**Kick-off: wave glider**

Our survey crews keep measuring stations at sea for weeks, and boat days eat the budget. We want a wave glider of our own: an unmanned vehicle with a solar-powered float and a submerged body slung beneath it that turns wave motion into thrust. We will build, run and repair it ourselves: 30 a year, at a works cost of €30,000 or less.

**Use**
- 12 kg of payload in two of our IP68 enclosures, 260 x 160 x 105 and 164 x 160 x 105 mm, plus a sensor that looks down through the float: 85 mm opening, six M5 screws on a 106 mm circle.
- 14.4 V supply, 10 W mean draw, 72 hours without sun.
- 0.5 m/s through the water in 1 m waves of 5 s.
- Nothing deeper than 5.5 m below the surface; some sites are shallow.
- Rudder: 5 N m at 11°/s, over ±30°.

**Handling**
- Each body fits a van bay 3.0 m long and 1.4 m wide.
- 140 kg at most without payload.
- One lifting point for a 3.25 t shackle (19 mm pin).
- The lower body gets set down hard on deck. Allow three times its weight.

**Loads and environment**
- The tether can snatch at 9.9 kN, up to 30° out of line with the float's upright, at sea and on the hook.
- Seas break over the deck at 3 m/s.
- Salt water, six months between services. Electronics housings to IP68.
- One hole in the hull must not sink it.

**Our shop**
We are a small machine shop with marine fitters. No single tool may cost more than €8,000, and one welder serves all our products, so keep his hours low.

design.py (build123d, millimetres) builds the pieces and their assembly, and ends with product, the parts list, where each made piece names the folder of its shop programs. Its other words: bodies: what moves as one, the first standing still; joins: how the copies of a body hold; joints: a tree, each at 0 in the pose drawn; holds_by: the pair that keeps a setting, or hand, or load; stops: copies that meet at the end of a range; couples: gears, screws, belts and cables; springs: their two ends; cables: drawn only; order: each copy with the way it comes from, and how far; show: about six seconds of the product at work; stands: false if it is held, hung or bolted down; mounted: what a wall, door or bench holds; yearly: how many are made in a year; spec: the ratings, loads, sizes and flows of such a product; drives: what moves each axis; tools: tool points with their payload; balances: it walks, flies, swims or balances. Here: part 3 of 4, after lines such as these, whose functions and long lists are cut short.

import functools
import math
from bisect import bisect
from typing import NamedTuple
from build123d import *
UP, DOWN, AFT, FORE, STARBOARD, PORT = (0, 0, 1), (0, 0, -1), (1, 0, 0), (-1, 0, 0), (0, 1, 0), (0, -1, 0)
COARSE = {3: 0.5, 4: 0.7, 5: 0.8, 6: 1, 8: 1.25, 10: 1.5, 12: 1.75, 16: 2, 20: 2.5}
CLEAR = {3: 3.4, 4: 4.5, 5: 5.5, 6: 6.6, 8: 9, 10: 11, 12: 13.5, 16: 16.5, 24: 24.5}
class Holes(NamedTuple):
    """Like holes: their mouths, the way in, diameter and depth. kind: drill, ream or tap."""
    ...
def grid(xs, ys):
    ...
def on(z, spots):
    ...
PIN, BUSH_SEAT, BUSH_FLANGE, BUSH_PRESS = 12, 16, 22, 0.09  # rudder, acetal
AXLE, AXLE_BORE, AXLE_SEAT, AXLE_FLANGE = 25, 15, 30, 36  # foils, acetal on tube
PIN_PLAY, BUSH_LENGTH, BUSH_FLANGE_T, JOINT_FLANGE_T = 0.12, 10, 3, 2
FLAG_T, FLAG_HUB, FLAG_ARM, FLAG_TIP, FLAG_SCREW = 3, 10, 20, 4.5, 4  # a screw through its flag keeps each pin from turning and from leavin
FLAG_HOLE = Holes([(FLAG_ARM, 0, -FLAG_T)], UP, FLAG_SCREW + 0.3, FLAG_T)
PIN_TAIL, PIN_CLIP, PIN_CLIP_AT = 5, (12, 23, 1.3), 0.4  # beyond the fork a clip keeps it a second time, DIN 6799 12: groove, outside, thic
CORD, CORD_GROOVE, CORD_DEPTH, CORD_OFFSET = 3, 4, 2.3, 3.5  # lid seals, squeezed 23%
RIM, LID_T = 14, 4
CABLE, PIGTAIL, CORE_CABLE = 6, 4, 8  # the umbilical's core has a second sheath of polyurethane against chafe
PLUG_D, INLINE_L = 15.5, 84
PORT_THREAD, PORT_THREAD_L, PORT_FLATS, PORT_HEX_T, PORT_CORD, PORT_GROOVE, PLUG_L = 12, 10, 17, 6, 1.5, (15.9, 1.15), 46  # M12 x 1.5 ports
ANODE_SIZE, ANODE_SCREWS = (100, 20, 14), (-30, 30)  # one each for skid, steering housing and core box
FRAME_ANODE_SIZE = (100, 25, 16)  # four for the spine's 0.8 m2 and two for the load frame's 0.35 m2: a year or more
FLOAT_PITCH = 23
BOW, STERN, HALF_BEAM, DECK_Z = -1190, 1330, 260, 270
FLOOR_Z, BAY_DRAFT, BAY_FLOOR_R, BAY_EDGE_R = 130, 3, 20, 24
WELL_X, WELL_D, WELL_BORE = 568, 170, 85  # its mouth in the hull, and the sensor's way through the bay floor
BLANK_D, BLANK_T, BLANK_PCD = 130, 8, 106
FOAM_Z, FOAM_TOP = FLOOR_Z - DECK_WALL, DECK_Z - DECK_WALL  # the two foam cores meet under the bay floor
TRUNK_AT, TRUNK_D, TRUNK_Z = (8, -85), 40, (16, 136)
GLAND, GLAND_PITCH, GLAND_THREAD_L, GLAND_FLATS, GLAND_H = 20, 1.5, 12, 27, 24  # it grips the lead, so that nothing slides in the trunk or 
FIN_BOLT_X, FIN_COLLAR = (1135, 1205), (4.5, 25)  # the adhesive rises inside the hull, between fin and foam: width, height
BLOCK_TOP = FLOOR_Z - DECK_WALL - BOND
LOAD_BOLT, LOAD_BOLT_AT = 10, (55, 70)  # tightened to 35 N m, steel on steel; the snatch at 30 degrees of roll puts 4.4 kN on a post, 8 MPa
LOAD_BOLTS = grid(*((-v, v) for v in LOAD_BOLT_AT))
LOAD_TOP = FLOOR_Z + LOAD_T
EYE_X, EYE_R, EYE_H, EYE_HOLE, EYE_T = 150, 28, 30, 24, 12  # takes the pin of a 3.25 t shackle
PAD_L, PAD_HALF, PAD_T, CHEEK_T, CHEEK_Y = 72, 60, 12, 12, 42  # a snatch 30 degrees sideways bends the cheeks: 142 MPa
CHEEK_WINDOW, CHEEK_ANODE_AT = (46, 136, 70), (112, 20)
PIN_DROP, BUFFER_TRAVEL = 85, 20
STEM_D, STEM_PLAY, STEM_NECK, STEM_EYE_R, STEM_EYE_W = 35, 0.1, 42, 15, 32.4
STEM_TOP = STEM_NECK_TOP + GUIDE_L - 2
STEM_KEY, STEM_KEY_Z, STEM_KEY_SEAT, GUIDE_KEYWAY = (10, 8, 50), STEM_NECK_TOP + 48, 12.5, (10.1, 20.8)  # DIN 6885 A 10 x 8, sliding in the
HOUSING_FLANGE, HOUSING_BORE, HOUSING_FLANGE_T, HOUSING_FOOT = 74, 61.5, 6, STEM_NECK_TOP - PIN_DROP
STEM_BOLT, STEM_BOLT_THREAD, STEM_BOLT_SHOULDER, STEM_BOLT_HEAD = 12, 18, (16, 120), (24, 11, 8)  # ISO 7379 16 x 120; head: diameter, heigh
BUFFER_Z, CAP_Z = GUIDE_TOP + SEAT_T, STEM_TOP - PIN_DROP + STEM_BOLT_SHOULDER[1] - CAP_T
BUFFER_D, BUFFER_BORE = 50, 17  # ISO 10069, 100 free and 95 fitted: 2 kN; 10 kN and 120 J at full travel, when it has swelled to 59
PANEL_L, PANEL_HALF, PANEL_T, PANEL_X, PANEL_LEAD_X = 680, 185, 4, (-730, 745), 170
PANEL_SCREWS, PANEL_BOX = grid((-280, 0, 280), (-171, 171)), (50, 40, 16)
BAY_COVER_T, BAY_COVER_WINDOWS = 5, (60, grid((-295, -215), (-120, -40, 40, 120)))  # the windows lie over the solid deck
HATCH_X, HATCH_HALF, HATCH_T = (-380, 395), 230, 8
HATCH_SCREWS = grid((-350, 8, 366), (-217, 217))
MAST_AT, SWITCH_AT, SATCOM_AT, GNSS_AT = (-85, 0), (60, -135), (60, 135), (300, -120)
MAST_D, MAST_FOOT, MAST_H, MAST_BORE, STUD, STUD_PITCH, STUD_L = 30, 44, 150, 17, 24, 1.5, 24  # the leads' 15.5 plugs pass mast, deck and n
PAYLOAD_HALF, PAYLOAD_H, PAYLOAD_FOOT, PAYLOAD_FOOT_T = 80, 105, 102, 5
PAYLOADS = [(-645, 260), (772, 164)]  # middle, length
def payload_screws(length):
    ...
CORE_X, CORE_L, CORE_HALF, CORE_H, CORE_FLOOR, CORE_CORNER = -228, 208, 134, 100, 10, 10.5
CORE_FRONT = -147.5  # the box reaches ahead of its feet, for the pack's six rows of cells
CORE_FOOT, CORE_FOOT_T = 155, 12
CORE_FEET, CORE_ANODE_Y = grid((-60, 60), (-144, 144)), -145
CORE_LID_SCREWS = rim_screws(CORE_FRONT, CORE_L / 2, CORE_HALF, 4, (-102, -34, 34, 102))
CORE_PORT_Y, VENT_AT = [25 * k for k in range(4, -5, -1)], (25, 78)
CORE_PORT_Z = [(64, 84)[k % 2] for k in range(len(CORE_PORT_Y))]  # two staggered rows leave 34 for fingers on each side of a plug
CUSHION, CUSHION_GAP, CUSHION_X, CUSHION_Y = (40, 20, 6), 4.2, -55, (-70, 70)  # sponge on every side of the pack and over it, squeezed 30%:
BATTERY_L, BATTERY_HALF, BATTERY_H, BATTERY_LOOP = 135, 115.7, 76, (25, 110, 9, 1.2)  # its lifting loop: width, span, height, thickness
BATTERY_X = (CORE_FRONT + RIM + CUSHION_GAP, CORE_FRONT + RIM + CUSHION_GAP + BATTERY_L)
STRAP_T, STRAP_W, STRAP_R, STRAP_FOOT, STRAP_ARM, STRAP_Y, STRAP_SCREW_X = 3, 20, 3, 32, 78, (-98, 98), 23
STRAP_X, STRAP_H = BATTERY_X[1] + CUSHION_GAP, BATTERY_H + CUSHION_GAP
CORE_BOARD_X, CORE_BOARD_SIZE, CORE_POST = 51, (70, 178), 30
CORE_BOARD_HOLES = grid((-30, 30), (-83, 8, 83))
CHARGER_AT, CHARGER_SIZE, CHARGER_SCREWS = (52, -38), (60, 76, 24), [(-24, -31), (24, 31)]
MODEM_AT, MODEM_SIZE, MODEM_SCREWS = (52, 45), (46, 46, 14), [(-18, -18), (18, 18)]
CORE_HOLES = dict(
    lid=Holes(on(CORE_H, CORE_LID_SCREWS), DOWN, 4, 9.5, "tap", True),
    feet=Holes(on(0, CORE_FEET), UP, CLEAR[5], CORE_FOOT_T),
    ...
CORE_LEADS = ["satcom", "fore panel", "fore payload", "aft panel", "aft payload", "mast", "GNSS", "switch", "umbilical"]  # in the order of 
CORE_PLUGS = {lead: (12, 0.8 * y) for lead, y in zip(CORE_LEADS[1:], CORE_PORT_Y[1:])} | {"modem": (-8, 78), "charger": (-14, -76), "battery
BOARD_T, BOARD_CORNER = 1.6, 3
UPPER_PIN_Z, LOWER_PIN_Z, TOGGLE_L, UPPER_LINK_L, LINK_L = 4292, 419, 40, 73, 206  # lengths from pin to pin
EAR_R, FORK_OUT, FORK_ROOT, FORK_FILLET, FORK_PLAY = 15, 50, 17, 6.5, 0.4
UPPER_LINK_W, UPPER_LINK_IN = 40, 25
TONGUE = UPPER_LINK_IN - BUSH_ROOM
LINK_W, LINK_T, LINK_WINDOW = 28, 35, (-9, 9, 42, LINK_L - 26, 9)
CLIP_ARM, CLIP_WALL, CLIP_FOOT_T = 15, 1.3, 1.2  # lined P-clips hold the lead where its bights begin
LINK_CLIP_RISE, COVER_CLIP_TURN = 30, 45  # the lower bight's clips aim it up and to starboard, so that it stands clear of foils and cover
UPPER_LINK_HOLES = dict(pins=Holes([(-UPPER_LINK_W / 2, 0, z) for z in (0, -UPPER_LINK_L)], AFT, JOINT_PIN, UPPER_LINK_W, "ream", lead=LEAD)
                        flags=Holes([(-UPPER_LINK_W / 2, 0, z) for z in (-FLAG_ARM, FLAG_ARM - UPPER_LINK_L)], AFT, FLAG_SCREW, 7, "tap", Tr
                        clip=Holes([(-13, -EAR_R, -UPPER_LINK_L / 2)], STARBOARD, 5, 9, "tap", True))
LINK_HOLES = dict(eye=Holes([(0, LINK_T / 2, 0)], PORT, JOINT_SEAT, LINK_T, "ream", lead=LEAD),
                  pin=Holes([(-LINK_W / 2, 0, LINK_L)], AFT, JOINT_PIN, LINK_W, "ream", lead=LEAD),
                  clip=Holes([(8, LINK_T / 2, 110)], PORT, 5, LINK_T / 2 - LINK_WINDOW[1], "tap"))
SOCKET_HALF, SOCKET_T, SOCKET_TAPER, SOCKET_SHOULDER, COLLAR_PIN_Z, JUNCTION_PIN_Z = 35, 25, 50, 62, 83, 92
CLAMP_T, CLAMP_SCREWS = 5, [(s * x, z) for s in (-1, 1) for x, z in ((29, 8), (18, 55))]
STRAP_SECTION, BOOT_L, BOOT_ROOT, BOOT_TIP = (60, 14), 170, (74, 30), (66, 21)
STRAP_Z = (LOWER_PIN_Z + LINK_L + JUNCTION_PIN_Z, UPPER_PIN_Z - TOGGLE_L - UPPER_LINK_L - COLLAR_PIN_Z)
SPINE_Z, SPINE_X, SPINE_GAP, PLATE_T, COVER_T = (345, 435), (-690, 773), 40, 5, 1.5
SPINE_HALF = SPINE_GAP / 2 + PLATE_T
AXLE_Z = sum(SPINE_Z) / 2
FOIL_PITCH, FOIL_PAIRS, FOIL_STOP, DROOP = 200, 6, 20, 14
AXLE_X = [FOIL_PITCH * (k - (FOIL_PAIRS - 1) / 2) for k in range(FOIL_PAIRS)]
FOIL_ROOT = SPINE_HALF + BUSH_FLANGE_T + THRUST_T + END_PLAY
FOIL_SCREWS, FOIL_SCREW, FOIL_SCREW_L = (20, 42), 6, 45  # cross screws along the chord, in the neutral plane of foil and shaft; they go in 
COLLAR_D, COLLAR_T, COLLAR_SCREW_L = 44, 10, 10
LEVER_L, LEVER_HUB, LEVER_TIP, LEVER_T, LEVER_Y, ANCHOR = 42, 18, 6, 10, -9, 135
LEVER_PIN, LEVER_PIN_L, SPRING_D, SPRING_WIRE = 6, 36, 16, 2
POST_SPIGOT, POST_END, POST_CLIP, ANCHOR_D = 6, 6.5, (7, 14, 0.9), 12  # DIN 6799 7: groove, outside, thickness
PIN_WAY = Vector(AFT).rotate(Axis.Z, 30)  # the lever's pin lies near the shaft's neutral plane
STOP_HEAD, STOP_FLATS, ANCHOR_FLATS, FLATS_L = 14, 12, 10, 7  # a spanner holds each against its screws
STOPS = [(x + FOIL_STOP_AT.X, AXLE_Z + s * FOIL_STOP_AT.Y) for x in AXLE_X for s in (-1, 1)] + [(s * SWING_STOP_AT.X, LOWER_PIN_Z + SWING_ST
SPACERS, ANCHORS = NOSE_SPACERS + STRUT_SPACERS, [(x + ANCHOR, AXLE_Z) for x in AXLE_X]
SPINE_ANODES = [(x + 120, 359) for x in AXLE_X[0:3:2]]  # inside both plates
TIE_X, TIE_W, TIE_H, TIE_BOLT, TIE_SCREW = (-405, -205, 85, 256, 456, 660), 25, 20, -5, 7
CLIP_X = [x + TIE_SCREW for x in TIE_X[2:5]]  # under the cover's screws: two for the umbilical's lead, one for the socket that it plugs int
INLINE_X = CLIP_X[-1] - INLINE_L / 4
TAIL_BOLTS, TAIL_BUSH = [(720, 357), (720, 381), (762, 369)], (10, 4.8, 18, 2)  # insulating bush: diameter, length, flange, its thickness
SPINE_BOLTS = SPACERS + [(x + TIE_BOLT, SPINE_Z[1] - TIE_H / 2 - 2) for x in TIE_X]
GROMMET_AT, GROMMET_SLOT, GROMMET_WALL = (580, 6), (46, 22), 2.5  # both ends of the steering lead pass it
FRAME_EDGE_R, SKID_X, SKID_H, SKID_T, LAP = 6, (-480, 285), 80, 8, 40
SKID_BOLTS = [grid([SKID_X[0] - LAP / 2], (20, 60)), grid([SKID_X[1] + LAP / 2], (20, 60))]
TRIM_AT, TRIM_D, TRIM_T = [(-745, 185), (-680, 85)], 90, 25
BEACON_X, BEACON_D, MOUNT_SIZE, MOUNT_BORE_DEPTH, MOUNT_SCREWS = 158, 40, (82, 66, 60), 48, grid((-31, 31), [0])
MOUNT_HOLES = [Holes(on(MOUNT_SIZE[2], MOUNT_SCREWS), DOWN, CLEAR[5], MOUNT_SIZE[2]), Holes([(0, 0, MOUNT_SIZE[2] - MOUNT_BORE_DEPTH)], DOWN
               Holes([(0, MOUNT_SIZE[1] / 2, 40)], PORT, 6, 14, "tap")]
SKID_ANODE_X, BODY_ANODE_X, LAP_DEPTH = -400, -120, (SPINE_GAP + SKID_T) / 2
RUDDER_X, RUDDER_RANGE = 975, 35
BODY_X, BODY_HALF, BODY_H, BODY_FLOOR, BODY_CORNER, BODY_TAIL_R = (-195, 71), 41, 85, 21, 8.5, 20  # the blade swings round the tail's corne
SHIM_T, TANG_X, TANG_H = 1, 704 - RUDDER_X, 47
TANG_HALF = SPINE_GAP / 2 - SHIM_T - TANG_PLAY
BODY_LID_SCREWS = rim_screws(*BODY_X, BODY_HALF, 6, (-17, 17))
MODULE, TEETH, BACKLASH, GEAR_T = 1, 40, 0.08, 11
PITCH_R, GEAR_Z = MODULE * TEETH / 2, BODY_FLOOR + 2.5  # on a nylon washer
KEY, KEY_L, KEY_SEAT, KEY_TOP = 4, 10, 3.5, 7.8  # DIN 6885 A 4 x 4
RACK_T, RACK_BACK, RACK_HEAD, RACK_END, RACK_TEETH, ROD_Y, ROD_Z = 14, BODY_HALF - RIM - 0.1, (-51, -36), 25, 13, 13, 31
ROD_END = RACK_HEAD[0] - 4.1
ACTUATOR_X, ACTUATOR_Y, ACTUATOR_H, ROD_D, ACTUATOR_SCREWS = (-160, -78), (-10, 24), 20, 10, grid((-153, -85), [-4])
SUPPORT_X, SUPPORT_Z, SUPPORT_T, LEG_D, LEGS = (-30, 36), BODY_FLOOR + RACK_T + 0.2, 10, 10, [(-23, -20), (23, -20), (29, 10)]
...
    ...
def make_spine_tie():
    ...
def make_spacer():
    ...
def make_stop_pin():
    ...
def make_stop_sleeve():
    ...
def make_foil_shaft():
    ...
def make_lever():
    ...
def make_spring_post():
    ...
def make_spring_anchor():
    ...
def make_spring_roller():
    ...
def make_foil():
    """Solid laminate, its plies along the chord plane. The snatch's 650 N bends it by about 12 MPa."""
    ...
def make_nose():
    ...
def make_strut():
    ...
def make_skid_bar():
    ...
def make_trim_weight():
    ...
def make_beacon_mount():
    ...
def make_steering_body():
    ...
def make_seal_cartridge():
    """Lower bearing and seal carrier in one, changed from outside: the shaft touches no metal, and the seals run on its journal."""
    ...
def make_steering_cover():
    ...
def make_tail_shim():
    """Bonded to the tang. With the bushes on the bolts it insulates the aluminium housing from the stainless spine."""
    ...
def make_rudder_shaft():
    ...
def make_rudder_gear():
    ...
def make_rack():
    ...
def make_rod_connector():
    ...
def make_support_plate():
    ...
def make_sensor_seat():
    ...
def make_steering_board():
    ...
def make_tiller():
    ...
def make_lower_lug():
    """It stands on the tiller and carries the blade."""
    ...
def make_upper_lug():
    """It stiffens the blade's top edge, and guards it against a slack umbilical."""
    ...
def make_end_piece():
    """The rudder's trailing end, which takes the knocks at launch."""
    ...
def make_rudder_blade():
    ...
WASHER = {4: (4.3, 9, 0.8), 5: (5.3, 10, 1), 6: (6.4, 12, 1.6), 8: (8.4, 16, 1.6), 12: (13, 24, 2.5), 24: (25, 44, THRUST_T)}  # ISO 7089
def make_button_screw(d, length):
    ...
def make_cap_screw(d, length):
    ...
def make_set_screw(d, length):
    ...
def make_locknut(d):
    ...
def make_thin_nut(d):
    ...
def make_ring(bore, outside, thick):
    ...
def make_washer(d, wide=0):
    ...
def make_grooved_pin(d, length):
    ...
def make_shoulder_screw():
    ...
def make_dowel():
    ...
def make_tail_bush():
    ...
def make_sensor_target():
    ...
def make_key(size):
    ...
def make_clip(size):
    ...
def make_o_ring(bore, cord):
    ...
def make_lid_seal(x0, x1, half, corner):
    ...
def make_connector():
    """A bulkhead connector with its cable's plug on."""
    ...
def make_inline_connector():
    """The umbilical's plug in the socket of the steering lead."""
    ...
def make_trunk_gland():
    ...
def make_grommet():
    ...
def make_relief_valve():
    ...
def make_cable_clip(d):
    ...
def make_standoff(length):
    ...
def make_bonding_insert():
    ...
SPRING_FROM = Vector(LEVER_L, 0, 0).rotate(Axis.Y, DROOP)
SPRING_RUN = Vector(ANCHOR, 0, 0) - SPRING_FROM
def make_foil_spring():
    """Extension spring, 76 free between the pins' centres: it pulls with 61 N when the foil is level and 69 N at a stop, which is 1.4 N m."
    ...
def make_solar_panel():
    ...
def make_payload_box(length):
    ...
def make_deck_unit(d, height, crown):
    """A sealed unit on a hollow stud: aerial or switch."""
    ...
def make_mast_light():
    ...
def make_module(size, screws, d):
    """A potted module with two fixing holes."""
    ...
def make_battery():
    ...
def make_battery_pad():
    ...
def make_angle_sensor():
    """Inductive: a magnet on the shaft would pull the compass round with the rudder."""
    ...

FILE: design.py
def make_actuator_case():
    with BuildPart() as case:
        raise_(rect(*ACTUATOR_Y, BODY_FLOOR, BODY_FLOOR + ACTUATOR_H, 1.5), *ACTUATOR_X, Plane.YZ)
        sink(disc(ROD_D + 0.1, ROD_Y, ROD_Z), ROD_END - 70 - rack_travel(RUDDER_RANGE), ACTUATOR_X[1], Plane.YZ)
        pierce(ACTUATOR_SCREWS, CLEAR[4], 0, 50)
    return case.part


def make_actuator_rod():
    with BuildPart() as rod:
        spin([(ROD_D / 2, -70), (ROD_D / 2, 0)])
        sink(disc(5), -12, 0)
    return rod.part


def rack_travel(angle):
    return PITCH_R * math.radians(angle)


def make_beacon():
    with BuildPart() as beacon:
        spin([(BEACON_D / 2, 0), (BEACON_D / 2, 74, 4), (12, 74), (12, 96, 6)])
    return beacon.part


def make_anode():
    length, width, height = ANODE_SIZE
    with BuildPart() as anode:
        extrude(rect(-length / 2, length / 2, -width / 2, width / 2, 8), height, dir=UP, taper=8)
        pierce(grid(ANODE_SCREWS, [0]), CLEAR[6], 0, height)
    return anode.part


def make_collar_anode():
    with BuildPart() as anode:
        spin([(COLLAR_D / 2, 0), (COLLAR_D / 2, COLLAR_T)], AXLE)
        drill(Holes([(0, COLLAR_D / 2, COLLAR_T / 2)], PORT, 5, COLLAR_D / 2))
    return anode.part


def make_frame_anode():
    length, width, height = FRAME_ANODE_SIZE
    with BuildPart() as anode:
        raise_(rect(-length / 2, length / 2, -width / 2, width / 2, 6), 0, height)
        pierce(grid(ANODE_SCREWS, [0]), 6, 0, height)
    return anode.part


# ---------------------------------------------------------------- places


def aim(at, way):
    """A place whose z points this way."""
    return Plane(at, z_dir=way).location


SIDE = Plane.XZ.location  # stands a flat piece upright, its z toward port
TURNED = Rot(0, 0, 180)
FLOAT = Location((0, 0, UPPER_PIN_Z), (0, -FLOAT_PITCH, 0)) * Pos(0, 0, PIN_DROP)
CORE = FLOAT * Pos(CORE_X, 0, FLOOR_Z)
HATCH = FLOAT * Pos(0, 0, DECK_Z)
STEM = FLOAT * Pos(0, 0, -PIN_DROP)
TOGGLE = Pos(0, 0, UPPER_PIN_Z)
LINK = Pos(0, 0, LOWER_PIN_Z)
UPPER_LINK = Pos(0, 0, UPPER_PIN_Z - TOGGLE_L)
SOCKETS = [Pos(0, 0, STRAP_Z[1]) * TURNED, Location((0, 0, STRAP_Z[0]), (0, 180, 0))]
AXLES = [Pos(x, 0, AXLE_Z) * Rot(0, DROOP, 0) for x in AXLE_X]
FOILS = [axle * Rot(turn, 0, 0) * Pos(0, FOIL_ROOT, 0) for axle in AXLES for turn in (0, 180)]
FOIL_SCREW_PLACES = [axle * aim((-FOIL_SCREW_L / 2, s * (FOIL_ROOT + y), 0), FORE) for axle in AXLES for s in (1, -1) for y in FOIL_SCREWS]
COLLARS = [axle * Pos(0, LEVER_Y + LEVER_T / 2, 0) * Rot(-90, 0, 0) for axle in AXLES]
STEER = Pos(RUDDER_X, 0, SPINE_Z[0])
PINS = {"Clevis pin-1": (TOGGLE * Plane((0, -FORK_OUT / 2, 0), DOWN, STARBOARD).location, FORK_OUT),  # each with the width of its fork
        "Clevis pin-2": (LINK * Plane((-FORK_OUT / 2, 0, LINK_L), UP, AFT).location, FORK_OUT),
        "Clevis pin-3": (LINK * Plane((0, -SPINE_HALF, 0), DOWN, STARBOARD).location, FORK_OUT),
        "Link pin-1": (UPPER_LINK * Plane((-UPPER_LINK_W / 2, 0, 0), DOWN, AFT).location, UPPER_LINK_W),
        "Link pin-2": (UPPER_LINK * Plane((-UPPER_LINK_W / 2, 0, -UPPER_LINK_L), UP, AFT).location, UPPER_LINK_W)}
BAY_COVERS = [HATCH * Pos(PANEL_X[0], 0, 0), HATCH * Pos(PANEL_X[1], 0, 0) * TURNED]
PANELS = [place * Pos(0, 0, BAY_COVER_T) for place in BAY_COVERS]
PAYLOAD_PLACES = [FLOAT * Pos(PAYLOADS[0][0], 0, FLOOR_Z), FLOAT * Pos(PAYLOADS[1][0], 0, FLOOR_Z) * TURNED]
CORE_PORTS = [CORE * aim(at, AFT) for at in CORE_HOLES["ports"].at]
VENTS = [CORE * aim(CORE_HOLES["vent"].at[0], STARBOARD), STEER * aim(BODY_HOLES["vent"].at[0], STARBOARD)]
STEER_PORT = STEER * aim(BODY_HOLES["port"].at[0], FORE)
PORTS = [*CORE_PORTS, *VENTS, STEER_PORT]
COVER_TOP = SPINE_Z[1] + COVER_T
INLINE = Pos(INLINE_X, CLIP_ARM, COVER_TOP + PLUG_D / 2 + CLIP_WALL)
PACK = CORE * Pos(0, 0, CORE_FLOOR + BATTERY_H / 2)
STRAP_PADS = [PACK * Pos(STRAP_X + CUSHION_X, y, BATTERY_H / 2 + CUSHION[2]) for y in STRAP_Y] + [PACK * Plane((BATTERY_X[1] + CUSHION[2], y, 0), UP, AFT).location for y in STRAP_Y]
WALL_PADS = [PACK * Plane((CORE_FRONT + RIM, y, 0), UP, FORE).location for y in CUSHION_Y]
WALL_PADS += [PACK * Plane((sum(BATTERY_X) / 2, s * (CORE_HALF - RIM), 0), UP, (0, s, 0)).location for s in (-1, 1)]
SIDES = (-1, 1)  # port first
ANODES = [place * Rot(-90, 0, 0) for place in (Pos(SKID_ANODE_X, SKID_T / 2, SKID_H / 2), STEER * Pos(BODY_ANODE_X, BODY_HALF, BODY_FLOOR / 2))] + [CORE * Pos(0, CORE_ANODE_Y, CORE_FOOT_T)]
FRAME_ANODES = [(Pos(x, s * SPINE_GAP / 2, z) * Rot(90 * s, 0, 0), PLATE_T) for s in SIDES for x, z in SPINE_ANODES]  # each with the thickness of its plate
FRAME_ANODES += [(FLOAT * Pos(CHEEK_ANODE_AT[0], s * CHEEK_Y, LOAD_TOP + CHEEK_ANODE_AT[1]) * Rot(90 * s, 0, 0), CHEEK_T) for s in SIDES]
HOOKS = [axle * Pos(LEVER_L, 0, 0) * Rot(-90, 0, 0) for axle in AXLES] + [Pos(x, 0, z) * Rot(-90, 0, 0) for x, z in ANCHORS]
TAIL_PLACES = [aim((x, s * SPINE_HALF, z), (0, s, 0)) for s in SIDES for x, z in TAIL_BOLTS]
*COVER_CLIPS, SOCKET_CLIP = (Pos(x, 0, COVER_TOP) * Rot(0, 0, -turn) for x, turn in zip(CLIP_X, (COVER_CLIP_TURN, 0, 0)))
LINK_CLIPS = [UPPER_LINK * Plane(UPPER_LINK_HOLES["clip"].at[0], DOWN, PORT).location, LINK * Plane(LINK_HOLES["clip"].at[0], FORE, STARBOARD).location * Rot(0, 0, -LINK_CLIP_RISE)]
BLADE_HEADS, BLADE_NUTS = ([STEER * aim((x, s * LUG_T / 2, z), (0, s, 0)) for x, z in BLADE_BOLTS] for s in SIDES)


def ports_of(kind):
    return [place for lead, place in zip(CORE_LEADS, CORE_PORTS) if lead.endswith(kind)]


if __name__ == "__main__":
    bush, foil, foil_shaft, lever, spring_post, foil_spring = make_foil_bush(), make_foil(), make_foil_shaft(), make_lever(), make_spring_post(), make_foil_spring()
    spacer, stop_pin, stop_sleeve, spine_tie, spine_plate = make_spacer(), make_stop_pin(), make_stop_sleeve(), make_spine_tie(), make_spine_plate()
    insert, connector, thin_nut, clevis_pin, lever_pin = make_bonding_insert(), make_connector(), make_thin_nut(STUD), make_clevis_pin(), make_grooved_pin(LEVER_PIN, LEVER_PIN_L)
    bay_cover, cheek, strap, panel = make_bay_cover(), make_lift_cheek(), make_battery_strap(), make_solar_panel()
    link_pin, clamp_plate, shim, trim_weight, anode = make_link_pin(), make_clamp_plate(), make_tail_shim(), make_trim_weight(), make_anode()
    joint_bush, core_post, steer_post, shaft_seal = make_joint_bush(), make_standoff(CORE_POST), make_standoff(STEER_POST), make_o_ring(JOURNAL, SEAL_CORD)
    port_seal, cable_clip, valve, load_post = make_o_ring(PORT_THREAD, PORT_CORD), make_cable_clip(CORE_CABLE), make_relief_valve(), make_load_post()
    spring_anchor, roller, roller_clip, frame_anode, tail_bush = make_spring_anchor(), make_spring_roller(), make_clip(POST_CLIP), make_frame_anode(), make_tail_bush()
    pin_clip, collar_anode, battery_pad = make_clip(PIN_CLIP), make_collar_anode(), make_battery_pad()
    under_washer = -SPINE_GAP / 2 - WASHER[8][2]
    frame_bolts = sum(SKID_BOLTS, []) + TRIM_AT
    assembly = Compound(children=[
        FLOAT * make_hull(),  # Hull shell-1
        FLOAT * make_deck(),  # Deck-1
        FLOAT * make_lower_foam_core(),  # Lower foam core-1
        FLOAT * make_upper_foam_core(),  # Upper foam core-1
        FLOAT * make_rim_bond(),  # Rim bond-1
        FLOAT * make_keel_bed(),  # Keel bed-1
        FLOAT * make_keel_block(),  # Keel block-1
        FLOAT * Pos(0, 0, BLOCK_TOP) * make_floor_bed(),  # Floor bed-1
        FLOAT * make_well_bed(),  # Well bed-1
        FLOAT * Pos(WELL_X, 0, 0) * make_well_liner(),  # Well liner-1
        FLOAT * make_fin_bond(),  # Fin bond-1
        FLOAT * BOW_EYE_PLACE * Rot(0, 0, 90) * make_bow_eye(),  # Bow eye-1
        FLOAT * BOW_EYE_PLACE * make_bow_block(),  # Bow block-1
        FLOAT * make_bow_bed(),  # Bow bed-1
        FLOAT * SIDE * make_keel_fin(),  # Keel fin-1
        *[HATCH * Pos(x, 0, 0) * make_washer(6) for x in FIN_BOLT_X],  # Fin washer
        *[HATCH * Pos(x, 0, WASHER[6][2]) * make_button_screw(6, 25) for x in FIN_BOLT_X],  # Fin bolt
        *[FLOAT * Pos(at) * insert for at in on(DECK_Z, DECK_INSERTS) + on(FLOOR_Z, BAY_INSERTS)],  # Bonding insert
        FLOAT * Pos(*TRUNK_AT, 0) * make_cable_trunk(),  # Cable trunk-1
        FLOAT * Pos(WELL_X, 0, FLOOR_Z) * make_well_blank(),  # Well blank-1
        *[FLOAT * Pos(x, y, FLOOR_Z + BLANK_T) * make_button_screw(5, 20) for x, y in WELL_SCREWS],  # Well screw
        *[FLOAT * aim((x, y, FOAM_Z), DOWN) * make_washer(5) for x, y in WELL_SCREWS],  # Well washer
        *[FLOAT * aim((x, y, FOAM_Z - WASHER[5][2]), DOWN) * make_locknut(5) for x, y in WELL_SCREWS],  # Well nut
        *[FLOAT * Pos(x, y, FLOOR_Z) * Rot(0, 0, 90) * load_post for x, y in LOAD_BOLTS],  # Load post
        FLOAT * BOW_EYE_PLACE * Rot(0, 0, 90) * load_post,  # Load post-5
        FLOAT * Pos(0, 0, FLOOR_Z) * make_load_plate(),  # Load plate-1
        *[FLOAT * Pos(0, y, LOAD_TOP) * SIDE * cheek for y in (-CHEEK_Y, CHEEK_Y + CHEEK_T)],  # Lift cheek
        FLOAT * Pos(EYE_X, 0, DECK_Z - PAD_T) * make_eye_pad(),  # Eye pad-1
        *[FLOAT * Pos(x, y, LOAD_TOP) * make_cap_screw(LOAD_BOLT, 30) for x, y in LOAD_BOLTS],  # Load bolt
        HATCH * Pos(EYE_X, EYE_T / 2, 0) * SIDE * make_lifting_eye(),  # Lifting eye-1
        FLOAT * make_buffer_housing(),  # Buffer housing-1
        FLOAT * Pos(0, 0, HOUSING_FOOT) * make_stem_bush(),  # Stem bush-1
        STEM * make_stem(),  # Stem-1
        STEM * Pos(STEM_KEY_SEAT, 0, STEM_KEY_Z) * make_key(STEM_KEY),  # Stem key-1
        FLOAT * Pos(0, 0, BUFFER_Z) * make_ring(BUFFER_BORE, BUFFER_D, CAP_Z - BUFFER_Z),  # Buffer spring-1
        FLOAT * Pos(0, 0, CAP_Z) * make_spring_cap(),  # Spring cap-1
        STEM * Pos(0, 0, STEM_TOP) * make_shoulder_screw(),  # Stem bolt-1
        CORE * make_core_box(),  # Core box-1
        CORE_PORTS[0] * connector,  # Aerial connector-1
        *[place * connector for place in ports_of("panel")],  # Panel connector
        *[place * connector for place in ports_of("payload")],  # Payload connector
        ports_of("mast")[0] * connector,  # Mast connector-1
        ports_of("GNSS")[0] * connector,  # GNSS connector-1
        ports_of("switch")[0] * connector,  # Switch connector-1
        *[place * connector for place in (*ports_of("umbilical"), STEER_PORT)],  # Connector
        *[place * valve for place in VENTS],  # Relief valve
        FLOAT * Pos(*TRUNK_AT, TRUNK_Z[1]) * make_trunk_gland(),  # Trunk gland-1
        *[place * Pos(0, 0, PORT_GROOVE[1] - PORT_CORD / 2) * port_seal for place in PORTS],  # Port seal
        CORE * Pos(0, 0, CORE_FLOOR) * make_battery(),  # Battery-1
        *[CORE * Pos(STRAP_X, y, CORE_FLOOR) * strap for y in STRAP_Y],  # Battery strap
        *[place * battery_pad for place in STRAP_PADS + WALL_PADS],  # Battery pad
        *[CORE * Pos(STRAP_X + STRAP_SCREW_X, y, CORE_FLOOR + STRAP_T) * make_cap_screw(3, 8) for y in STRAP_Y],  # Strap screw
        CORE * Pos(*CHARGER_AT, CORE_FLOOR) * make_module(CHARGER_SIZE, CHARGER_SCREWS, 3),  # Solar charger-1
        *[CORE * Pos(*CHARGER_AT, CORE_FLOOR) * Pos(x, y, CHARGER_SIZE[2]) * make_cap_screw(3, 30) for x, y in CHARGER_SCREWS],  # Charger screw
        CORE * Pos(*MODEM_AT, CORE_FLOOR) * make_module(MODEM_SIZE, MODEM_SCREWS, 3),  # Satellite modem-1
        *[CORE * Pos(*MODEM_AT, CORE_FLOOR) * Pos(x, y, MODEM_SIZE[2]) * make_cap_screw(3, 20) for x, y in MODEM_SCREWS],  # Modem screw
        *[CORE * Pos(CORE_BOARD_X + x, y, CORE_FLOOR) * core_post for x, y in CORE_BOARD_HOLES],  # Core standoff
        CORE * Pos(CORE_BOARD_X, 0, CORE_FLOOR + CORE_POST) * make_core_board(),  # Core board-1
        *[CORE * Pos(CORE_BOARD_X + x, y, CORE_FLOOR + CORE_POST + BOARD_T) * make_cap_screw(3, 8) for x, y in CORE_BOARD_HOLES],  # Core board screw
        CORE * Pos(0, 0, CORE_H - CORD_DEPTH + CORD / 2) * make_lid_seal(CORE_FRONT, CORE_L / 2, CORE_HALF, CORE_CORNER),  # Core seal-1
        CORE * Pos(0, 0, CORE_H) * make_core_lid(),  # Core lid-1

        *[CORE * Pos(x, y, CORE_H + LID_T) * make_button_screw(4, 12) for x, y in CORE_LID_SCREWS],  # Core lid screw
        *[CORE * Pos(x, y, CORE_FOOT_T) * make_washer(5) for x, y in CORE_FEET],  # Core foot washer
        *[CORE * Pos(x, y, CORE_FOOT_T + WASHER[5][2]) * make_cap_screw(5, 25) for x, y in CORE_FEET],  # Core foot screw
        PAYLOAD_PLACES[0] * make_payload_box(PAYLOADS[0][1]),  # Fore payload box-1
        PAYLOAD_PLACES[1] * make_payload_box(PAYLOADS[1][1]),  # Aft payload box-1
        *[place * Pos(x, y, PAYLOAD_FOOT_T) * make_cap_screw(5, 16) for place, (_, length) in zip(PAYLOAD_PLACES, PAYLOADS) for x, y in payload_screws(length)],  # Payload screw
        HATCH * make_antenna_deck(),  # Antenna deck-1
        HATCH * Pos(*MAST_AT, HATCH_T) * make_mast(),  # Mast-1
        HATCH * Pos(*MAST_AT, HATCH_T + MAST_H) * make_mast_light(),  # Mast light-1
        HATCH * Pos(*SWITCH_AT, HATCH_T) * make_deck_unit(34, 24, 4),  # Power switch-1
        HATCH * Pos(*SATCOM_AT, HATCH_T) * make_deck_unit(48, 70, 20),  # Satellite aerial-1
        HATCH * Pos(*GNSS_AT, HATCH_T) * make_deck_unit(90, 40, 30),  # GNSS receiver-1
        *[HATCH * aim((x, y, 0), DOWN) * thin_nut for x, y in (MAST_AT, SWITCH_AT, SATCOM_AT, GNSS_AT)],  # Stud nut
        *[HATCH * Pos(x, y, HATCH_T) * make_button_screw(5, 20) for x, y in HATCH_SCREWS],  # Antenna deck screw
        *[place * bay_cover for place in BAY_COVERS],  # Bay cover
        *[place * panel for place in PANELS],  # Solar panel
        *[place * Pos(x, y, PANEL_T) * make_button_screw(5, 20) for place in PANELS for x, y in PANEL_SCREWS],  # Panel screw
        *[TOGGLE * aim((s * TONGUE / 2, 0, -TOGGLE_L), (-s, 0, 0)) * joint_bush for s in SIDES],  # Joint bush
        *[LINK * aim((0, s * LINK_T / 2, 0), (0, -s, 0)) * joint_bush for s in SIDES],  # Joint bush
        *[STEM * aim((0, s * STEM_EYE_W / 2, 0), (0, -s, 0)) * joint_bush for s in SIDES],  # Joint bush
        *[aim((x, s * SPINE_HALF, AXLE_Z), (0, -s, 0)) * bush for s in SIDES for x in AXLE_X],  # Foil bush
        STEER * aim((0, 0, SUPPORT_TOP), DOWN) * make_rudder_bush(),  # Rudder bush-1
        TOGGLE * make_toggle(),  # Toggle-1
        UPPER_LINK * make_upper_link(),  # Upper link-1
        *[place * clevis_pin for place, fork in PINS.values() if fork == FORK_OUT],  # Clevis pin
        *[place * link_pin for place, fork in PINS.values() if fork == UPPER_LINK_W],  # Link pin
        *[place * Pos(0, 0, fork + PIN_CLIP_AT) * pin_clip for place, fork in PINS.values()],  # Pin clip
        *[place * aim(FLAG_HOLE.at[0], DOWN) * make_button_screw(FLAG_SCREW, 8) for place, _ in PINS.values()],  # Flag screw
        SOCKETS[0] * make_rope_collar(),  # Rope collar-1
        SOCKETS[1] * make_junction_box(),  # Junction box-1
        *[place * Pos(0, SOCKET_T / 2, 0) * SIDE * clamp_plate for place in SOCKETS],  # Clamp plate
        *[place * aim((x, SOCKET_T / 2, z), STARBOARD) * make_button_screw(4, 12) for place in SOCKETS for x, z in CLAMP_SCREWS],  # Clamp screw
        Pos(0, 0, STRAP_Z[0]) * make_umbilical(),  # Umbilical-1
        LINK * make_lower_link(),  # Lower link-1
        *[Pos(0, y, 0) * SIDE * spine_plate for y in (-SPINE_GAP / 2, SPINE_HALF)],  # Spine plate
        *[aim((x, 0, z), STARBOARD) * spacer for x, z in SPACERS],  # Spacer
        *[Pos(x, 0, SPINE_Z[1]) * spine_tie for x in TIE_X],  # Spine tie
        *[aim((x, s * SPINE_HALF, z), (0, s, 0)) * make_button_screw(8, 16) for s in SIDES for x, z in SPINE_BOLTS],  # Spine bolt
        *[Plane((x, 0, z), UP, STARBOARD).location * stop_pin for x, z in STOPS],  # Stop pin
        *[aim((x, -FLATS_L / 2, z), STARBOARD) * stop_sleeve for x, z in STOPS],  # Stop sleeve
        *[aim((x, s * SPINE_HALF, z), (0, s, 0)) * make_button_screw(5, 12) for s in SIDES for x, z in STOPS],  # Stop screw
        Pos(0, 0, SPINE_Z[1]) * make_fore_cover(),  # Fore cover-1
        Pos(0, 0, SPINE_Z[1]) * make_aft_cover(),  # Aft cover-1
        *[Pos(x + TIE_SCREW, 0, COVER_TOP + CLIP_FOOT_T * (x + TIE_SCREW in CLIP_X)) * make_button_screw(5, 12) for x in TIE_X],  # Cover screw
        INLINE * aim((0, 0, 0), AFT) * make_inline_connector(),  # Glider connector-1
        SOCKET_CLIP * make_cable_clip(PLUG_D),  # Socket clip-1
        Pos(*GROMMET_AT, SPINE_Z[1]) * make_grommet(),  # Grommet-1
        *[place * cable_clip for place in COVER_CLIPS + LINK_CLIPS],  # Cable clip
        *[place * Pos(0, 0, CLIP_FOOT_T) * make_button_screw(5, 8) for place in LINK_CLIPS],  # Clip screw
        *[axle * SIDE * foil_shaft for axle in AXLES],  # Foil shaft
        *[axle * Pos(0, LEVER_Y + LEVER_T / 2, 0) * SIDE * lever for axle in AXLES],  # Lever
        *[axle * SIDE * aim((0, 0, -LEVER_Y), PIN_WAY) * lever_pin for axle in AXLES],  # Lever pin
        *[place * spring_post for place in HOOKS[:FOIL_PAIRS]],  # Spring post
        *[place * Rot(0, 0, 90) * spring_anchor for place in HOOKS[FOIL_PAIRS:]],  # Spring anchor
        *[aim((x, s * SPINE_HALF, z), (0, s, 0)) * make_button_screw(5, 12) for s in SIDES for x, z in ANCHORS],  # Anchor screw
        *[place * roller for place in HOOKS],  # Spring roller
        *[place * Pos(0, 0, POST_GROOVE[1]) * roller_clip for place in HOOKS],  # Roller clip
        *[Plane(Vector(x, 0, AXLE_Z) + SPRING_FROM, Vector(STARBOARD).cross(SPRING_RUN), SPRING_RUN).location * foil_spring for x in AXLE_X],  # Foil spring
        *[place * aim((0, 0, 0), PORT) * make_washer(24) for place in FOILS],  # Thrust washer
        *[place * foil for place in FOILS],  # Foil
        *[place * collar_anode for place in COLLARS],  # Collar anode
        *[place * aim((0, (AXLE - PIN_PLAY) / 2 + COLLAR_SCREW_L, COLLAR_T / 2), STARBOARD) * make_set_screw(5, COLLAR_SCREW_L) for place in COLLARS],  # Collar screw
        *[place * make_set_screw(FOIL_SCREW, FOIL_SCREW_L) for place in FOIL_SCREW_PLACES],  # Foil bolt
        Pos(0, SPINE_GAP / 2, 0) * SIDE * make_nose(),  # Nose-1
        Pos(0, SPINE_GAP / 2, 0) * SIDE * make_strut(),  # Strut-1
        Location() * make_skid_bar(),  # Skid bar-1
        *[aim((x, SPINE_GAP / 2 - TRIM_T, z), STARBOARD) * trim_weight for x, z in TRIM_AT],  # Trim weight
        *[aim((x, -SPINE_GAP / 2, z), PORT) * make_washer(8) for x, z in frame_bolts],  # Frame washer
        *[aim((x, under_washer, z), PORT) * make_button_screw(8, 25) for x, z in frame_bolts],  # Frame bolt
        *[place * anode for place in ANODES],  # Anode
        *[place * Pos(x, 0, ANODE_SIZE[2]) * make_button_screw(6, 25) for place in ANODES for x in ANODE_SCREWS],  # Anode screw
        *[place * frame_anode for place, _ in FRAME_ANODES],  # Frame anode
        *[place * aim((x, 0, -plate), DOWN) * make_button_screw(6, 20) for place, plate in FRAME_ANODES for x in ANODE_SCREWS],  # Frame anode screw
        Pos(BEACON_X, 0, SKID_H) * make_beacon_mount(),  # Beacon mount-1
        *[Pos(BEACON_X + x, y, SKID_H + MOUNT_SIZE[2]) * make_washer(5, 15) for x, y in MOUNT_SCREWS],  # Mount washer
        *[Pos(BEACON_X + x, y, SKID_H + MOUNT_SIZE[2] + WASHER[5][2]) * make_cap_screw(5, 70) for x, y in MOUNT_SCREWS],  # Mount screw
        Pos(BEACON_X, 0, SKID_H + MOUNT_SIZE[2] - MOUNT_BORE_DEPTH) * make_beacon(),  # Acoustic beacon-1
        Pos(BEACON_X, 0, SKID_H) * aim((0, BEACON_D / 2 + 12, MOUNT_HOLES[2].at[0][2]), STARBOARD) * make_set_screw(6, 12),  # Beacon screw-1
        STEER * make_steering_body(),  # Steering body-1
        *[STEER * Pos(0, y, 0) * SIDE * shim for y in (-TANG_HALF, TANG_HALF + SHIM_T)],  # Tail shim
        *[place * tail_bush for place in TAIL_PLACES],  # Tail bush
        *[place * Pos(0, 0, TAIL_BUSH[3]) * make_washer(8) for place in TAIL_PLACES],  # Tail washer
        *[place * Pos(0, 0, TAIL_BUSH[3] + WASHER[8][2]) * make_button_screw(8, 25) for place in TAIL_PLACES],  # Tail bolt
        STEER * make_seal_cartridge(),  # Seal cartridge-1
        STEER * Pos(0, 0, FACE_GROOVE[1] - SEAL_CORD / 2) * make_o_ring(FACE_SEAL, SEAL_CORD),  # Cartridge seal-1
        *[STEER * aim(at, DOWN) * make_button_screw(4, 12) for at in CARTRIDGE_HOLES.at],  # Cartridge screw
        STEER * make_rudder_shaft(),  # Rudder shaft-1
        *[STEER * Pos(0, 0, z) * shaft_seal for z in SEAL_Z],  # Shaft seal
        STEER * Pos(0, 0, BODY_FLOOR) * make_washer(PIN),  # Gear washer-1
        STEER * Pos(KEY_SEAT, 0, GEAR_Z + GEAR_T / 2) * make_key((KEY, KEY, KEY_L)),  # Key-1
        STEER * Pos(0, 0, GEAR_Z) * make_rudder_gear(),  # Rudder gear-1
        STEER * Pos(0, 0, BODY_FLOOR + 0.1) * make_rack(),  # Rack-1
        STEER * make_actuator_case(),  # Actuator case-1
        STEER * aim((ROD_END, ROD_Y, ROD_Z), AFT) * make_actuator_rod(),  # Actuator rod-1
        STEER * aim((ROD_END, ROD_Y, ROD_Z), AFT) * make_rod_connector(),  # Rod connector-1
        *[STEER * Pos(x, y, BODY_FLOOR + ACTUATOR_H) * make_cap_screw(4, 30) for x, y in ACTUATOR_SCREWS],  # Actuator screw
        STEER * Pos(*DOWEL_AT, BODY_FLOOR - DOWEL_DEPTH) * make_dowel(),  # Support dowel-1
        STEER * make_support_plate(),  # Support plate-1
        *[STEER * Pos(x, y, SUPPORT_TOP) * make_cap_screw(4, 35) for x, y in LEGS],  # Support screw
        STEER * Pos(0, 0, CLIP_Z) * make_clip(SHAFT_CLIP),  # Shaft clip-1
        STEER * Pos(0, 0, SHAFT_TOP) * make_sensor_target(),  # Sensor target-1
        STEER * Pos(0, 0, SHAFT_TOP + BOARD_T) * make_cap_screw(3, 8),  # Target screw-1
        STEER * Pos(0, 0, SUPPORT_TOP) * make_sensor_seat(),  # Sensor seat-1
        STEER * Pos(0, 0, SUPPORT_TOP + SEAT_H) * make_angle_sensor(),  # Angle sensor-1
        *[STEER * Pos(x, y, SUPPORT_TOP + SEAT_H + BOARD_T) * make_cap_screw(3, 20) for x, y in SEAT_SCREWS],  # Sensor screw
        STEER * Pos(COMPASS_X, 0, BODY_FLOOR) * make_module(COMPASS_SIZE, COMPASS_SCREWS, 3),  # Compass-1
        *[STEER * Pos(COMPASS_X + x, y, BODY_FLOOR + COMPASS_SIZE[2]) * make_cap_screw(3, 20) for x, y in COMPASS_SCREWS],  # Compass screw
        *[STEER * Pos(STEER_BOARD_X + x, y, BODY_FLOOR) * steer_post for x, y in STEER_BOARD_HOLES],  # Steering standoff
        STEER * Pos(STEER_BOARD_X, 0, BODY_FLOOR + STEER_POST) * make_steering_board(),  # Steering board-1
        *[STEER * Pos(STEER_BOARD_X + x, y, BODY_FLOOR + STEER_POST + BOARD_T) * make_cap_screw(3, 8) for x, y in STEER_BOARD_HOLES],  # Steering board screw
        STEER * Pos(0, 0, BODY_H - CORD_DEPTH + CORD / 2) * make_lid_seal(*BODY_X, BODY_HALF, BODY_CORNER),  # Steering seal-1
        STEER * Pos(0, 0, BODY_H) * make_steering_cover(),  # Steering cover-1
        *[STEER * Pos(x, y, BODY_H + LID_T) * make_button_screw(4, 12) for x, y in BODY_LID_SCREWS],  # Steering cover screw
        STEER * Pos(0, 0, TILLER_Z) * make_tiller(),  # Tiller-1
        STEER * aim((0, 0, TILLER_Z + TILLER_T / 2), PORT) * make_grooved_pin(TILLER_PIN, 2 * TILLER_HUB),  # Tiller pin-1
        *[STEER * aim((x, 0, TILLER_Z), DOWN) * make_button_screw(5, 20) for x in TILLER_SCREWS],  # Tiller screw
        STEER * Pos(0, BLADE_T / 2, 0) * SIDE * make_rudder_blade(),  # Rudder blade-1
        STEER * SIDE * make_lower_lug(),  # Lower lug-1
        STEER * SIDE * make_upper_lug(),  # Upper lug-1
        STEER * SIDE * make_end_piece(),  # End piece-1
        *[place * make_washer(4) for place in BLADE_HEADS + BLADE_NUTS],  # Blade washer
        *[place * Pos(0, 0, WASHER[4][2]) * make_button_screw(4, 25) for place in BLADE_HEADS],  # Blade screw
        *[place * Pos(0, 0, WASHER[4][2]) * make_locknut(4) for place in BLADE_NUTS],  # Blade nut
    ])


# ---------------------------------------------------------------- product


def copies(name, first, last=None):
    """copies("Bush", 4) is Bush-1 to Bush-4; copies("Bush", 3, 4) is Bush-3 and Bush-4."""
    return [f"{name}-{k}" for k in (range(1, first + 1) if last is None else range(first, last + 1))]


def one(*names):
    return [f"{name}-1" for name in names]


def point(place, at):
    return list((place * Pos(at)).position)


def heading(place, way):
    return list((place * Pos(way)).position - place.position)


def put(what, way=None, travel=40):
    step = {"put": [what] if isinstance(what, str) else what}
    return step | {"from": list(way), "travel": travel} if way else step


def poured(what):
    return {"put": [what], "in_place": "poured"}


def group(name, *steps):
    return {"group": name, "steps": list(steps)}


def route(body, place, *spots):
    """A cable's way on one body. A spot is x, y, z, and a heading where the cable must run straight."""
    through = []
    for k, spot in enumerate(spots):
        way = spot[3] if len(spot) > 3 else (Vector(spots[min(k + 1, len(spots) - 1)][:3]) - Vector(spots[max(k - 1, 0)][:3])).normalized()
        through.append([body, point(place, spot[:3]), heading(place, way)])
    return through


def cable(through, d=CABLE):
    return {"d": d, "finish": "black rubber", "through": through}


def core_port(name, out):
    k = CORE_LEADS.index(name)
    return CORE_X + CORE_L / 2 + out, CORE_PORT_Y[k], FLOOR_Z + CORE_PORT_Z[k], AFT


def pigtail(name):
    """From its plug on the core board, or from the modem, to the back of its connector."""
    start = [(*core_plug(name), UP)] if name in CORE_PLUGS else [(CORE_X + MODEM_AT[0] + 8, MODEM_AT[1] + MODEM_SIZE[1] / 2, 147, STARBOARD), (-164, CORE_PORT_Y[0], 170, UP)]
    return cable(route("float", FLOAT, *start, core_port(name, -RIM), core_port(name, -PORT_THREAD_L)), PIGTAIL)


def core_lead(name, *outside):
    """From its connector on the core box into the bay."""
    return route("float", FLOAT, core_port(name, PLUG_L), *outside)


def core_plug(name):
    return CORE_X + CORE_BOARD_X + CORE_PLUGS[name][0], CORE_PLUGS[name][1], FLOOR_Z + CORE_FLOOR + CORE_POST + BOARD_T + 6


def steering_plug(name):
    return STEER_BOARD_X + STEER_PLUGS[name][0], STEER_PLUGS[name][1], BODY_FLOOR + STEER_POST + BOARD_T + 6, DOWN


def up_stud(at):
    return (*at, DECK_Z + HATCH_T - STUD_L - 2, UP), (*at, DECK_Z + HATCH_T + 2, UP)


def made(name, material, finish):
    return name, {"folder": name.lower().replace(" ", "_"), "material": material, "finish": finish}


def bought(name, sold_as, finish=None, material=None, grams=None, **more):
    return name, {"bought": sold_as} | {key: value for key, value in (("finish", finish), ("material", material), ("grams", grams)) if value} | more


def screw(name, sold_as):
    return bought(name, sold_as, "stainless steel", STAINLESS)


def adhesive(name, grams):
    return bought(name, "two-part methacrylate adhesive resin, gap-filling to 12 mm", YELLOW, "resin", grams)


def thread(male, d, z0, z1, pitch=0):
    return {"male": male, "d": d, "pitch": pitch or COARSE[d], "from": [0, 0, z0], "to": [0, 0, z1]}


STAINLESS, ALUMINIUM, ACETAL = "stainless steel 316", "aluminium 6061-T6", "acetal (POM)"
DUPLEX = "stainless steel 1.4462"  # yields at about 450 MPa; the snatch puts 210 on the pitch pin
LAMINATE = "phenolic laminate"
BRIGHT, YELLOW, GREY, BLACK = "stainless steel", "#d2b511 plastic", "#77797b plastic", "#1b1c1e plastic"
ANODISED, CREAM, COATED = "grey anodised aluminium", "#e8dfb8 plastic", "#1e2022 paint"
ACTUATOR = "linear actuator 12 V 1.5 A, 300 N, 25 mm stroke, 4 mm/s, self-locking lead screw"
HULL_UP, HULL_DOWN, HULL_AFT = (heading(FLOAT, way) for way in (UP, DOWN, AFT))
BOW_OUT, BOW_IN = heading(FLOAT, BOW_EYE_WAY), heading(FLOAT, -BOW_EYE_WAY)
FOIL_FORE, FOIL_DOWN = heading(AXLES[0], FORE), heading(AXLES[0], DOWN)
PAIRS = range(1, FOIL_PAIRS + 1)
BOLTS_A_SIDE = len(SPINE_BOLTS)
INSERTS = copies("Bonding insert", len(DECK_INSERTS) + len(BAY_INSERTS))
PORT_BUSHES, STARBOARD_BUSHES = copies("Foil bush", 6), copies("Foil bush", 7, 12)
CORE_FITTINGS = one("Aerial connector", "Mast connector", "GNSS connector", "Switch connector", "Connector") + copies("Panel connector", 2) + copies("Payload connector", 2)
CORE_VENT_SEAL, STEER_VENT_SEAL, STEER_PORT_SEAL = copies("Port seal", len(PORTS) - 2, len(PORTS))
SPINE_ZINC, CHEEK_ZINC = copies("Frame anode", 4), copies("Frame anode", 5, 6)
PORT_MALE, STUD_MALE = [thread(True, PORT_THREAD, 0, -PORT_THREAD_L, 1.5)], [thread(True, STUD, 0, -STUD_L, STUD_PITCH)]
PANEL_LEAD_Z = DECK_Z + BAY_COVER_T - 11
LEAD_LIFT = CORE_CABLE / 2 + CLIP_WALL  # of the umbilical's lead in its clips


def socket(name, pins):
    """Each kind of lead has its own number of pins, so that no plug fits a port with another supply."""
    return bought(name, f"wet-mate bulkhead connector M12 x 1.5 with keyed plug, {pins}", BLACK, STAINLESS, 35, threads=PORT_MALE)


def clevis(k):
    """A pin with its flag screw and its clip."""
    return [list(PINS)[k - 1], f"Flag screw-{k}", f"Pin clip-{k}"]


def pin_in(k):
    pin, flag_screw, clip = clevis(k)
    place = PINS[pin][0]
    return [put(pin, heading(place, DOWN), 70), put(flag_screw, heading(place, DOWN)), put(clip, heading(place, FORE), 25)]


def roller_on(k):
    return [put(f"Spring roller-{k}", STARBOARD), put(f"Roller clip-{k}", heading(HOOKS[k - 1], FORE), 15)]


def shaft_group(k):
    """Each shaft gets its lever and its zinc on the bench."""
    return group(f"shaft {k}", put(f"Foil shaft-{k}"), put(f"@lever {k}", PORT, 170), put(f"Lever pin-{k}", heading(AXLES[0] * SIDE, PIN_WAY), 50),
                 put(f"Collar anode-{k}", STARBOARD, 170), put(f"Collar screw-{k}", FOIL_DOWN))


def socket_lead(place, way):
    """The core's way from the boot's tip through a rope socket and out by the clamp plate's slot: outward is UP."""
    spots = [(0, 0, -BOOT_L), (0, 0, 8), (0, EAR_R + LEAD_LIFT, SOCKET_SHOULDER + 2)]
    return route("umbilical", place, *[(*spot, way) for spot in spots[::way[2]]])


def in_clip(body, place, way=AFT):
    return route(body, place, *((x, CLIP_ARM, LEAD_LIFT, way) for x in (-6, 6)[::way[0]]))


def stroke(lean_, foils, buffer, seconds, **more):
    return {"move": {"upper pitch": lean_, "lower pitch": -lean_, "buffer": buffer} | {f"foil {k}": foils - DROOP for k in PAIRS} | more, "seconds": seconds}


product = {
    "name": "Wave glider",
    "yearly": 30,
    "pieces": dict([
        made("Hull shell", "ASA", YELLOW), made("Deck", "ASA", YELLOW), made("Keel block", "ABS", CREAM), made("Bow block", "ABS", CREAM), made("Load post", STAINLESS, BRIGHT),
        made("Keel fin", LAMINATE, "#161a2b paint"), made("Cable trunk", "PVC", BLACK), made("Well liner", "PVC", BLACK), made("Bow eye", STAINLESS, BRIGHT),
        made("Lower foam core", "foam", CREAM), made("Upper foam core", "foam", CREAM),  # rigid closed-cell polyurethane block
        made("Well blank", ACETAL, BLACK), made("Load plate", STAINLESS, BRIGHT), made("Lift cheek", STAINLESS, BRIGHT),
        made("Eye pad", STAINLESS, BRIGHT), made("Lifting eye", STAINLESS, BRIGHT), made("Buffer housing", STAINLESS, BRIGHT), made("Stem bush", "phosphor bronze", "bronze"), made("Stem", STAINLESS, COATED),
        made("Spring cap", STAINLESS, BRIGHT), made("Core box", ALUMINIUM, ANODISED), made("Core lid", ALUMINIUM, ANODISED),
        made("Battery strap", "aluminium 5052-H32", "aluminium"), made("Core board", "FR4", "green plastic"), made("Antenna deck", LAMINATE, "#d2b511 paint"), made("Mast", ALUMINIUM, ANODISED),
        made("Bay cover", LAMINATE, "#d2b511 paint"),
        made("Foil bush", ACETAL, BLACK), made("Rudder bush", ACETAL, BLACK), made("Joint bush", "phosphor bronze", "bronze"), made("Toggle", STAINLESS, COATED), made("Clevis pin", DUPLEX, BRIGHT), made("Junction box", STAINLESS, BRIGHT),
        made("Upper link", STAINLESS, COATED), made("Link pin", STAINLESS, BRIGHT), made("Rope collar", STAINLESS, BRIGHT),
        made("Clamp plate", STAINLESS, BRIGHT), made("Lower link", STAINLESS, COATED), made("Spine plate", STAINLESS, BRIGHT), made("Spacer", STAINLESS, BRIGHT),
        made("Spine tie", STAINLESS, BRIGHT), made("Stop pin", STAINLESS, BRIGHT), made("Stop sleeve", "TPU", BLACK), made("Fore cover", STAINLESS, BRIGHT),
        made("Aft cover", STAINLESS, BRIGHT),
        made("Foil shaft", STAINLESS, BRIGHT), made("Lever", STAINLESS, BRIGHT), made("Spring post", STAINLESS, BRIGHT), made("Spring anchor", STAINLESS, BRIGHT), made("Spring roller", "phosphor bronze", "bronze"),
        made("Foil", LAMINATE, "#1b1c1e paint"),

        made("Nose", ACETAL, GREY), made("Strut", ACETAL, BLACK), made("Skid bar", STAINLESS, BRIGHT), made("Trim weight", STAINLESS, BRIGHT), made("Beacon mount", ACETAL, GREY),
        made("Steering body", ALUMINIUM, ANODISED), made("Steering cover", ALUMINIUM, ANODISED), made("Tail shim", LAMINATE, BLACK), made("Seal cartridge", ACETAL, BLACK), made("Rudder shaft", STAINLESS, BRIGHT),
        made("Rudder gear", STAINLESS, BRIGHT), made("Rack", "phosphor bronze", "bronze"), made("Rod connector", STAINLESS, BRIGHT), made("Support plate", ALUMINIUM, "aluminium"),
        made("Sensor seat", "ASA", BLACK), made("Steering board", "FR4", "green plastic"), made("Tiller", STAINLESS, BRIGHT), made("Rudder blade", "PC", "clear"),
        made("Lower lug", ACETAL, BLACK), made("Upper lug", ACETAL, BLACK), made("End piece", ACETAL, BLACK),
        bought("Bonding insert", "closed-end bonding insert M5, flange 26", BRIGHT, STAINLESS, 11, threads=[thread(False, 5, -0.2, -15)]),
        # The adhesive comes as a two-part resin, which the maker mixes and lays in place
        adhesive("Rim bond", 450), adhesive("Keel bed", 108), adhesive("Floor bed", 92), adhesive("Bow bed", 60), adhesive("Well bed", 15), adhesive("Fin bond", 105),
        bought("Stem key", "parallel key DIN 6885 A 10x8x50", BRIGHT, STAINLESS, 30),
        bought("Stem bolt", "shoulder screw ISO 7379 16x120, M12", BRIGHT, STAINLESS, 245, threads=[thread(True, STEM_BOLT, 0, -STEM_BOLT_THREAD)]),
        bought("Buffer spring", "polyurethane elastomer spring ISO 10069 50 x 17 x 100, 90 Shore A, 400 N/mm, 100 free", "#b5451b plastic", "TPU", 205),
        bought("Battery", "lithium-ion pack 4S14P 14.4 V 1008 Wh with protection, thermistor and lifting loop", "blue plastic", "PVC", 4340),
        bought("Battery pad", "self-adhesive sponge pad 40 x 20 x 6", BLACK, "foam", 0.7),
        bought("Solar charger", "buck-boost MPPT solar charger 16.8 V 8 A", BLACK, "ABS", 180),
        bought("Satellite modem", "Iridium short-burst modem 5 V, 1 W mean, 1.5 A bursts", "aluminium", ALUMINIUM, 45),
        bought("Core standoff", "standoff M3x30 male-female", BRIGHT, STAINLESS, 6, threads=[thread(True, 3, 0, -6), thread(False, 3, CORE_POST, CORE_POST - 8)]),
        bought("Steering standoff", "standoff M3x30 male-female", BRIGHT, STAINLESS, 6, threads=[thread(True, 3, 0, -6), thread(False, 3, STEER_POST, STEER_POST - 8)]),
        bought("Core seal", "O-ring 290x3 NBR", "black rubber", "rubber NBR", 8), bought("Steering seal", "O-ring 185x3 NBR", "black rubber", "rubber NBR", 5),
        bought("Shaft seal", "ORING 14x2", "black rubber", "rubber NBR"), bought("Cartridge seal", "ORING 28x2", "black rubber", "rubber NBR"), bought("Port seal", "ORING 12x1.5", "black rubber", "rubber NBR"),
        socket("Panel connector", "2 pins 10 A"), socket("Switch connector", "3 pins 10 A"), socket("Connector", "4 pins 10 A"),
        socket("GNSS connector", "5 pins 5 A"), socket("Mast connector", "6 pins 5 A"), socket("Payload connector", "8 pins 5 A"),
        bought("Glider connector", "wet-mate in-line socket on its extension lead, with keyed plug, 4 pins 10 A", BLACK, "PA6", 35),
        bought("Trunk gland", "split cable gland M20 x 1.5 with strain relief, for an 8 mm lead with its plug on", BLACK, "PA6", 14, threads=[thread(True, GLAND, 0, -GLAND_THREAD_L, GLAND_PITCH)]),
        bought("Grommet", "oval grommet for a 46 x 22 slot in 1.5 mm sheet", "black rubber", "rubber EPDM", 3), bought("Socket clip", "lined P-clip for 16 mm, M5", BRIGHT, STAINLESS, 7),
        bought("Aerial connector", "sealed coaxial bulkhead connector M12 x 1.5 with plug, IP68", BLACK, STAINLESS, 35, threads=PORT_MALE),
        bought("Relief valve", "pressure relief valve M12 x 1.5 with leak-test port, opens outward at 0.5 bar", BRIGHT, STAINLESS, 22, threads=PORT_MALE),
        bought("Tail bush", "glass-epoxy insulating flange bush for M8, 10 x 5", CREAM, "FR4", 1), bought("Cable clip", "lined P-clip for 8 mm cable, M5", BRIGHT, STAINLESS, 4),
        bought("Fore payload box", "flanged IP68 enclosure 260 x 160 x 105 with bulkhead socket", "light grey plastic", "PC", 1050),
        bought("Aft payload box", "flanged IP68 enclosure 164 x 160 x 105 with bulkhead socket", "light grey plastic", "PC", 730),
        bought("Mast light", "marine light with 2.4 GHz radio and aerial, 10 to 30 V, 2 W", "white plastic", "PC", 110, threads=[thread(False, STUD, 0, 18, STUD_PITCH)]),
        bought("Power switch", "sealed power switch 30 V 15 A, IP68", "red plastic", "PC", 45, threads=STUD_MALE),
        bought("Satellite aerial", "Iridium helix aerial, IP68", "white plastic", "ASA", 120, threads=STUD_MALE),
        bought("GNSS receiver", "marine GNSS receiver with aerial, 9 to 32 V, 0.4 W", "white plastic", "ASA", 160, threads=STUD_MALE),
        bought("Solar panel", "marine solar panel 43 W 18 V, 680 x 370", "#16204a plastic", "PC", 1900),
        bought("Umbilical", "faired tow cable 60 x 14, two 6 mm stainless ropes with swaged stops, 37 kN breaking, 4 cores, with moulded ends", "#1a1b22 plastic", "PA6", 4500),
        bought("Foil spring", "extension spring 2 x 16 with long open hooks, 22 coils, 2.3 N/mm, 76 free, 22 N initial tension, spring-hard 316", BRIGHT, STAINLESS, 28),
        bought("Anode", "zinc bar anode 100 x 20 x 14, holes 60 apart", "zinc", "zinc", 160),
        bought("Frame anode", "zinc block anode 100 x 25 x 16 with two cast-in M6 nuts, 60 apart", "zinc", "zinc", 270,
               threads=[thread(False, 6, 0, FRAME_ANODE_SIZE[2]) | {"from": [x, 0, 0], "to": [x, 0, FRAME_ANODE_SIZE[2]]} for x in ANODE_SCREWS]),
        bought("Collar anode", "zinc collar anode 25 x 44 x 10 with a cast-in M5 nut", "zinc", "zinc", 72,
               threads=[thread(False, 5, 0, 0) | {"from": [0, COLLAR_D / 2, COLLAR_T / 2], "to": [0, AXLE / 2, COLLAR_T / 2]}]),
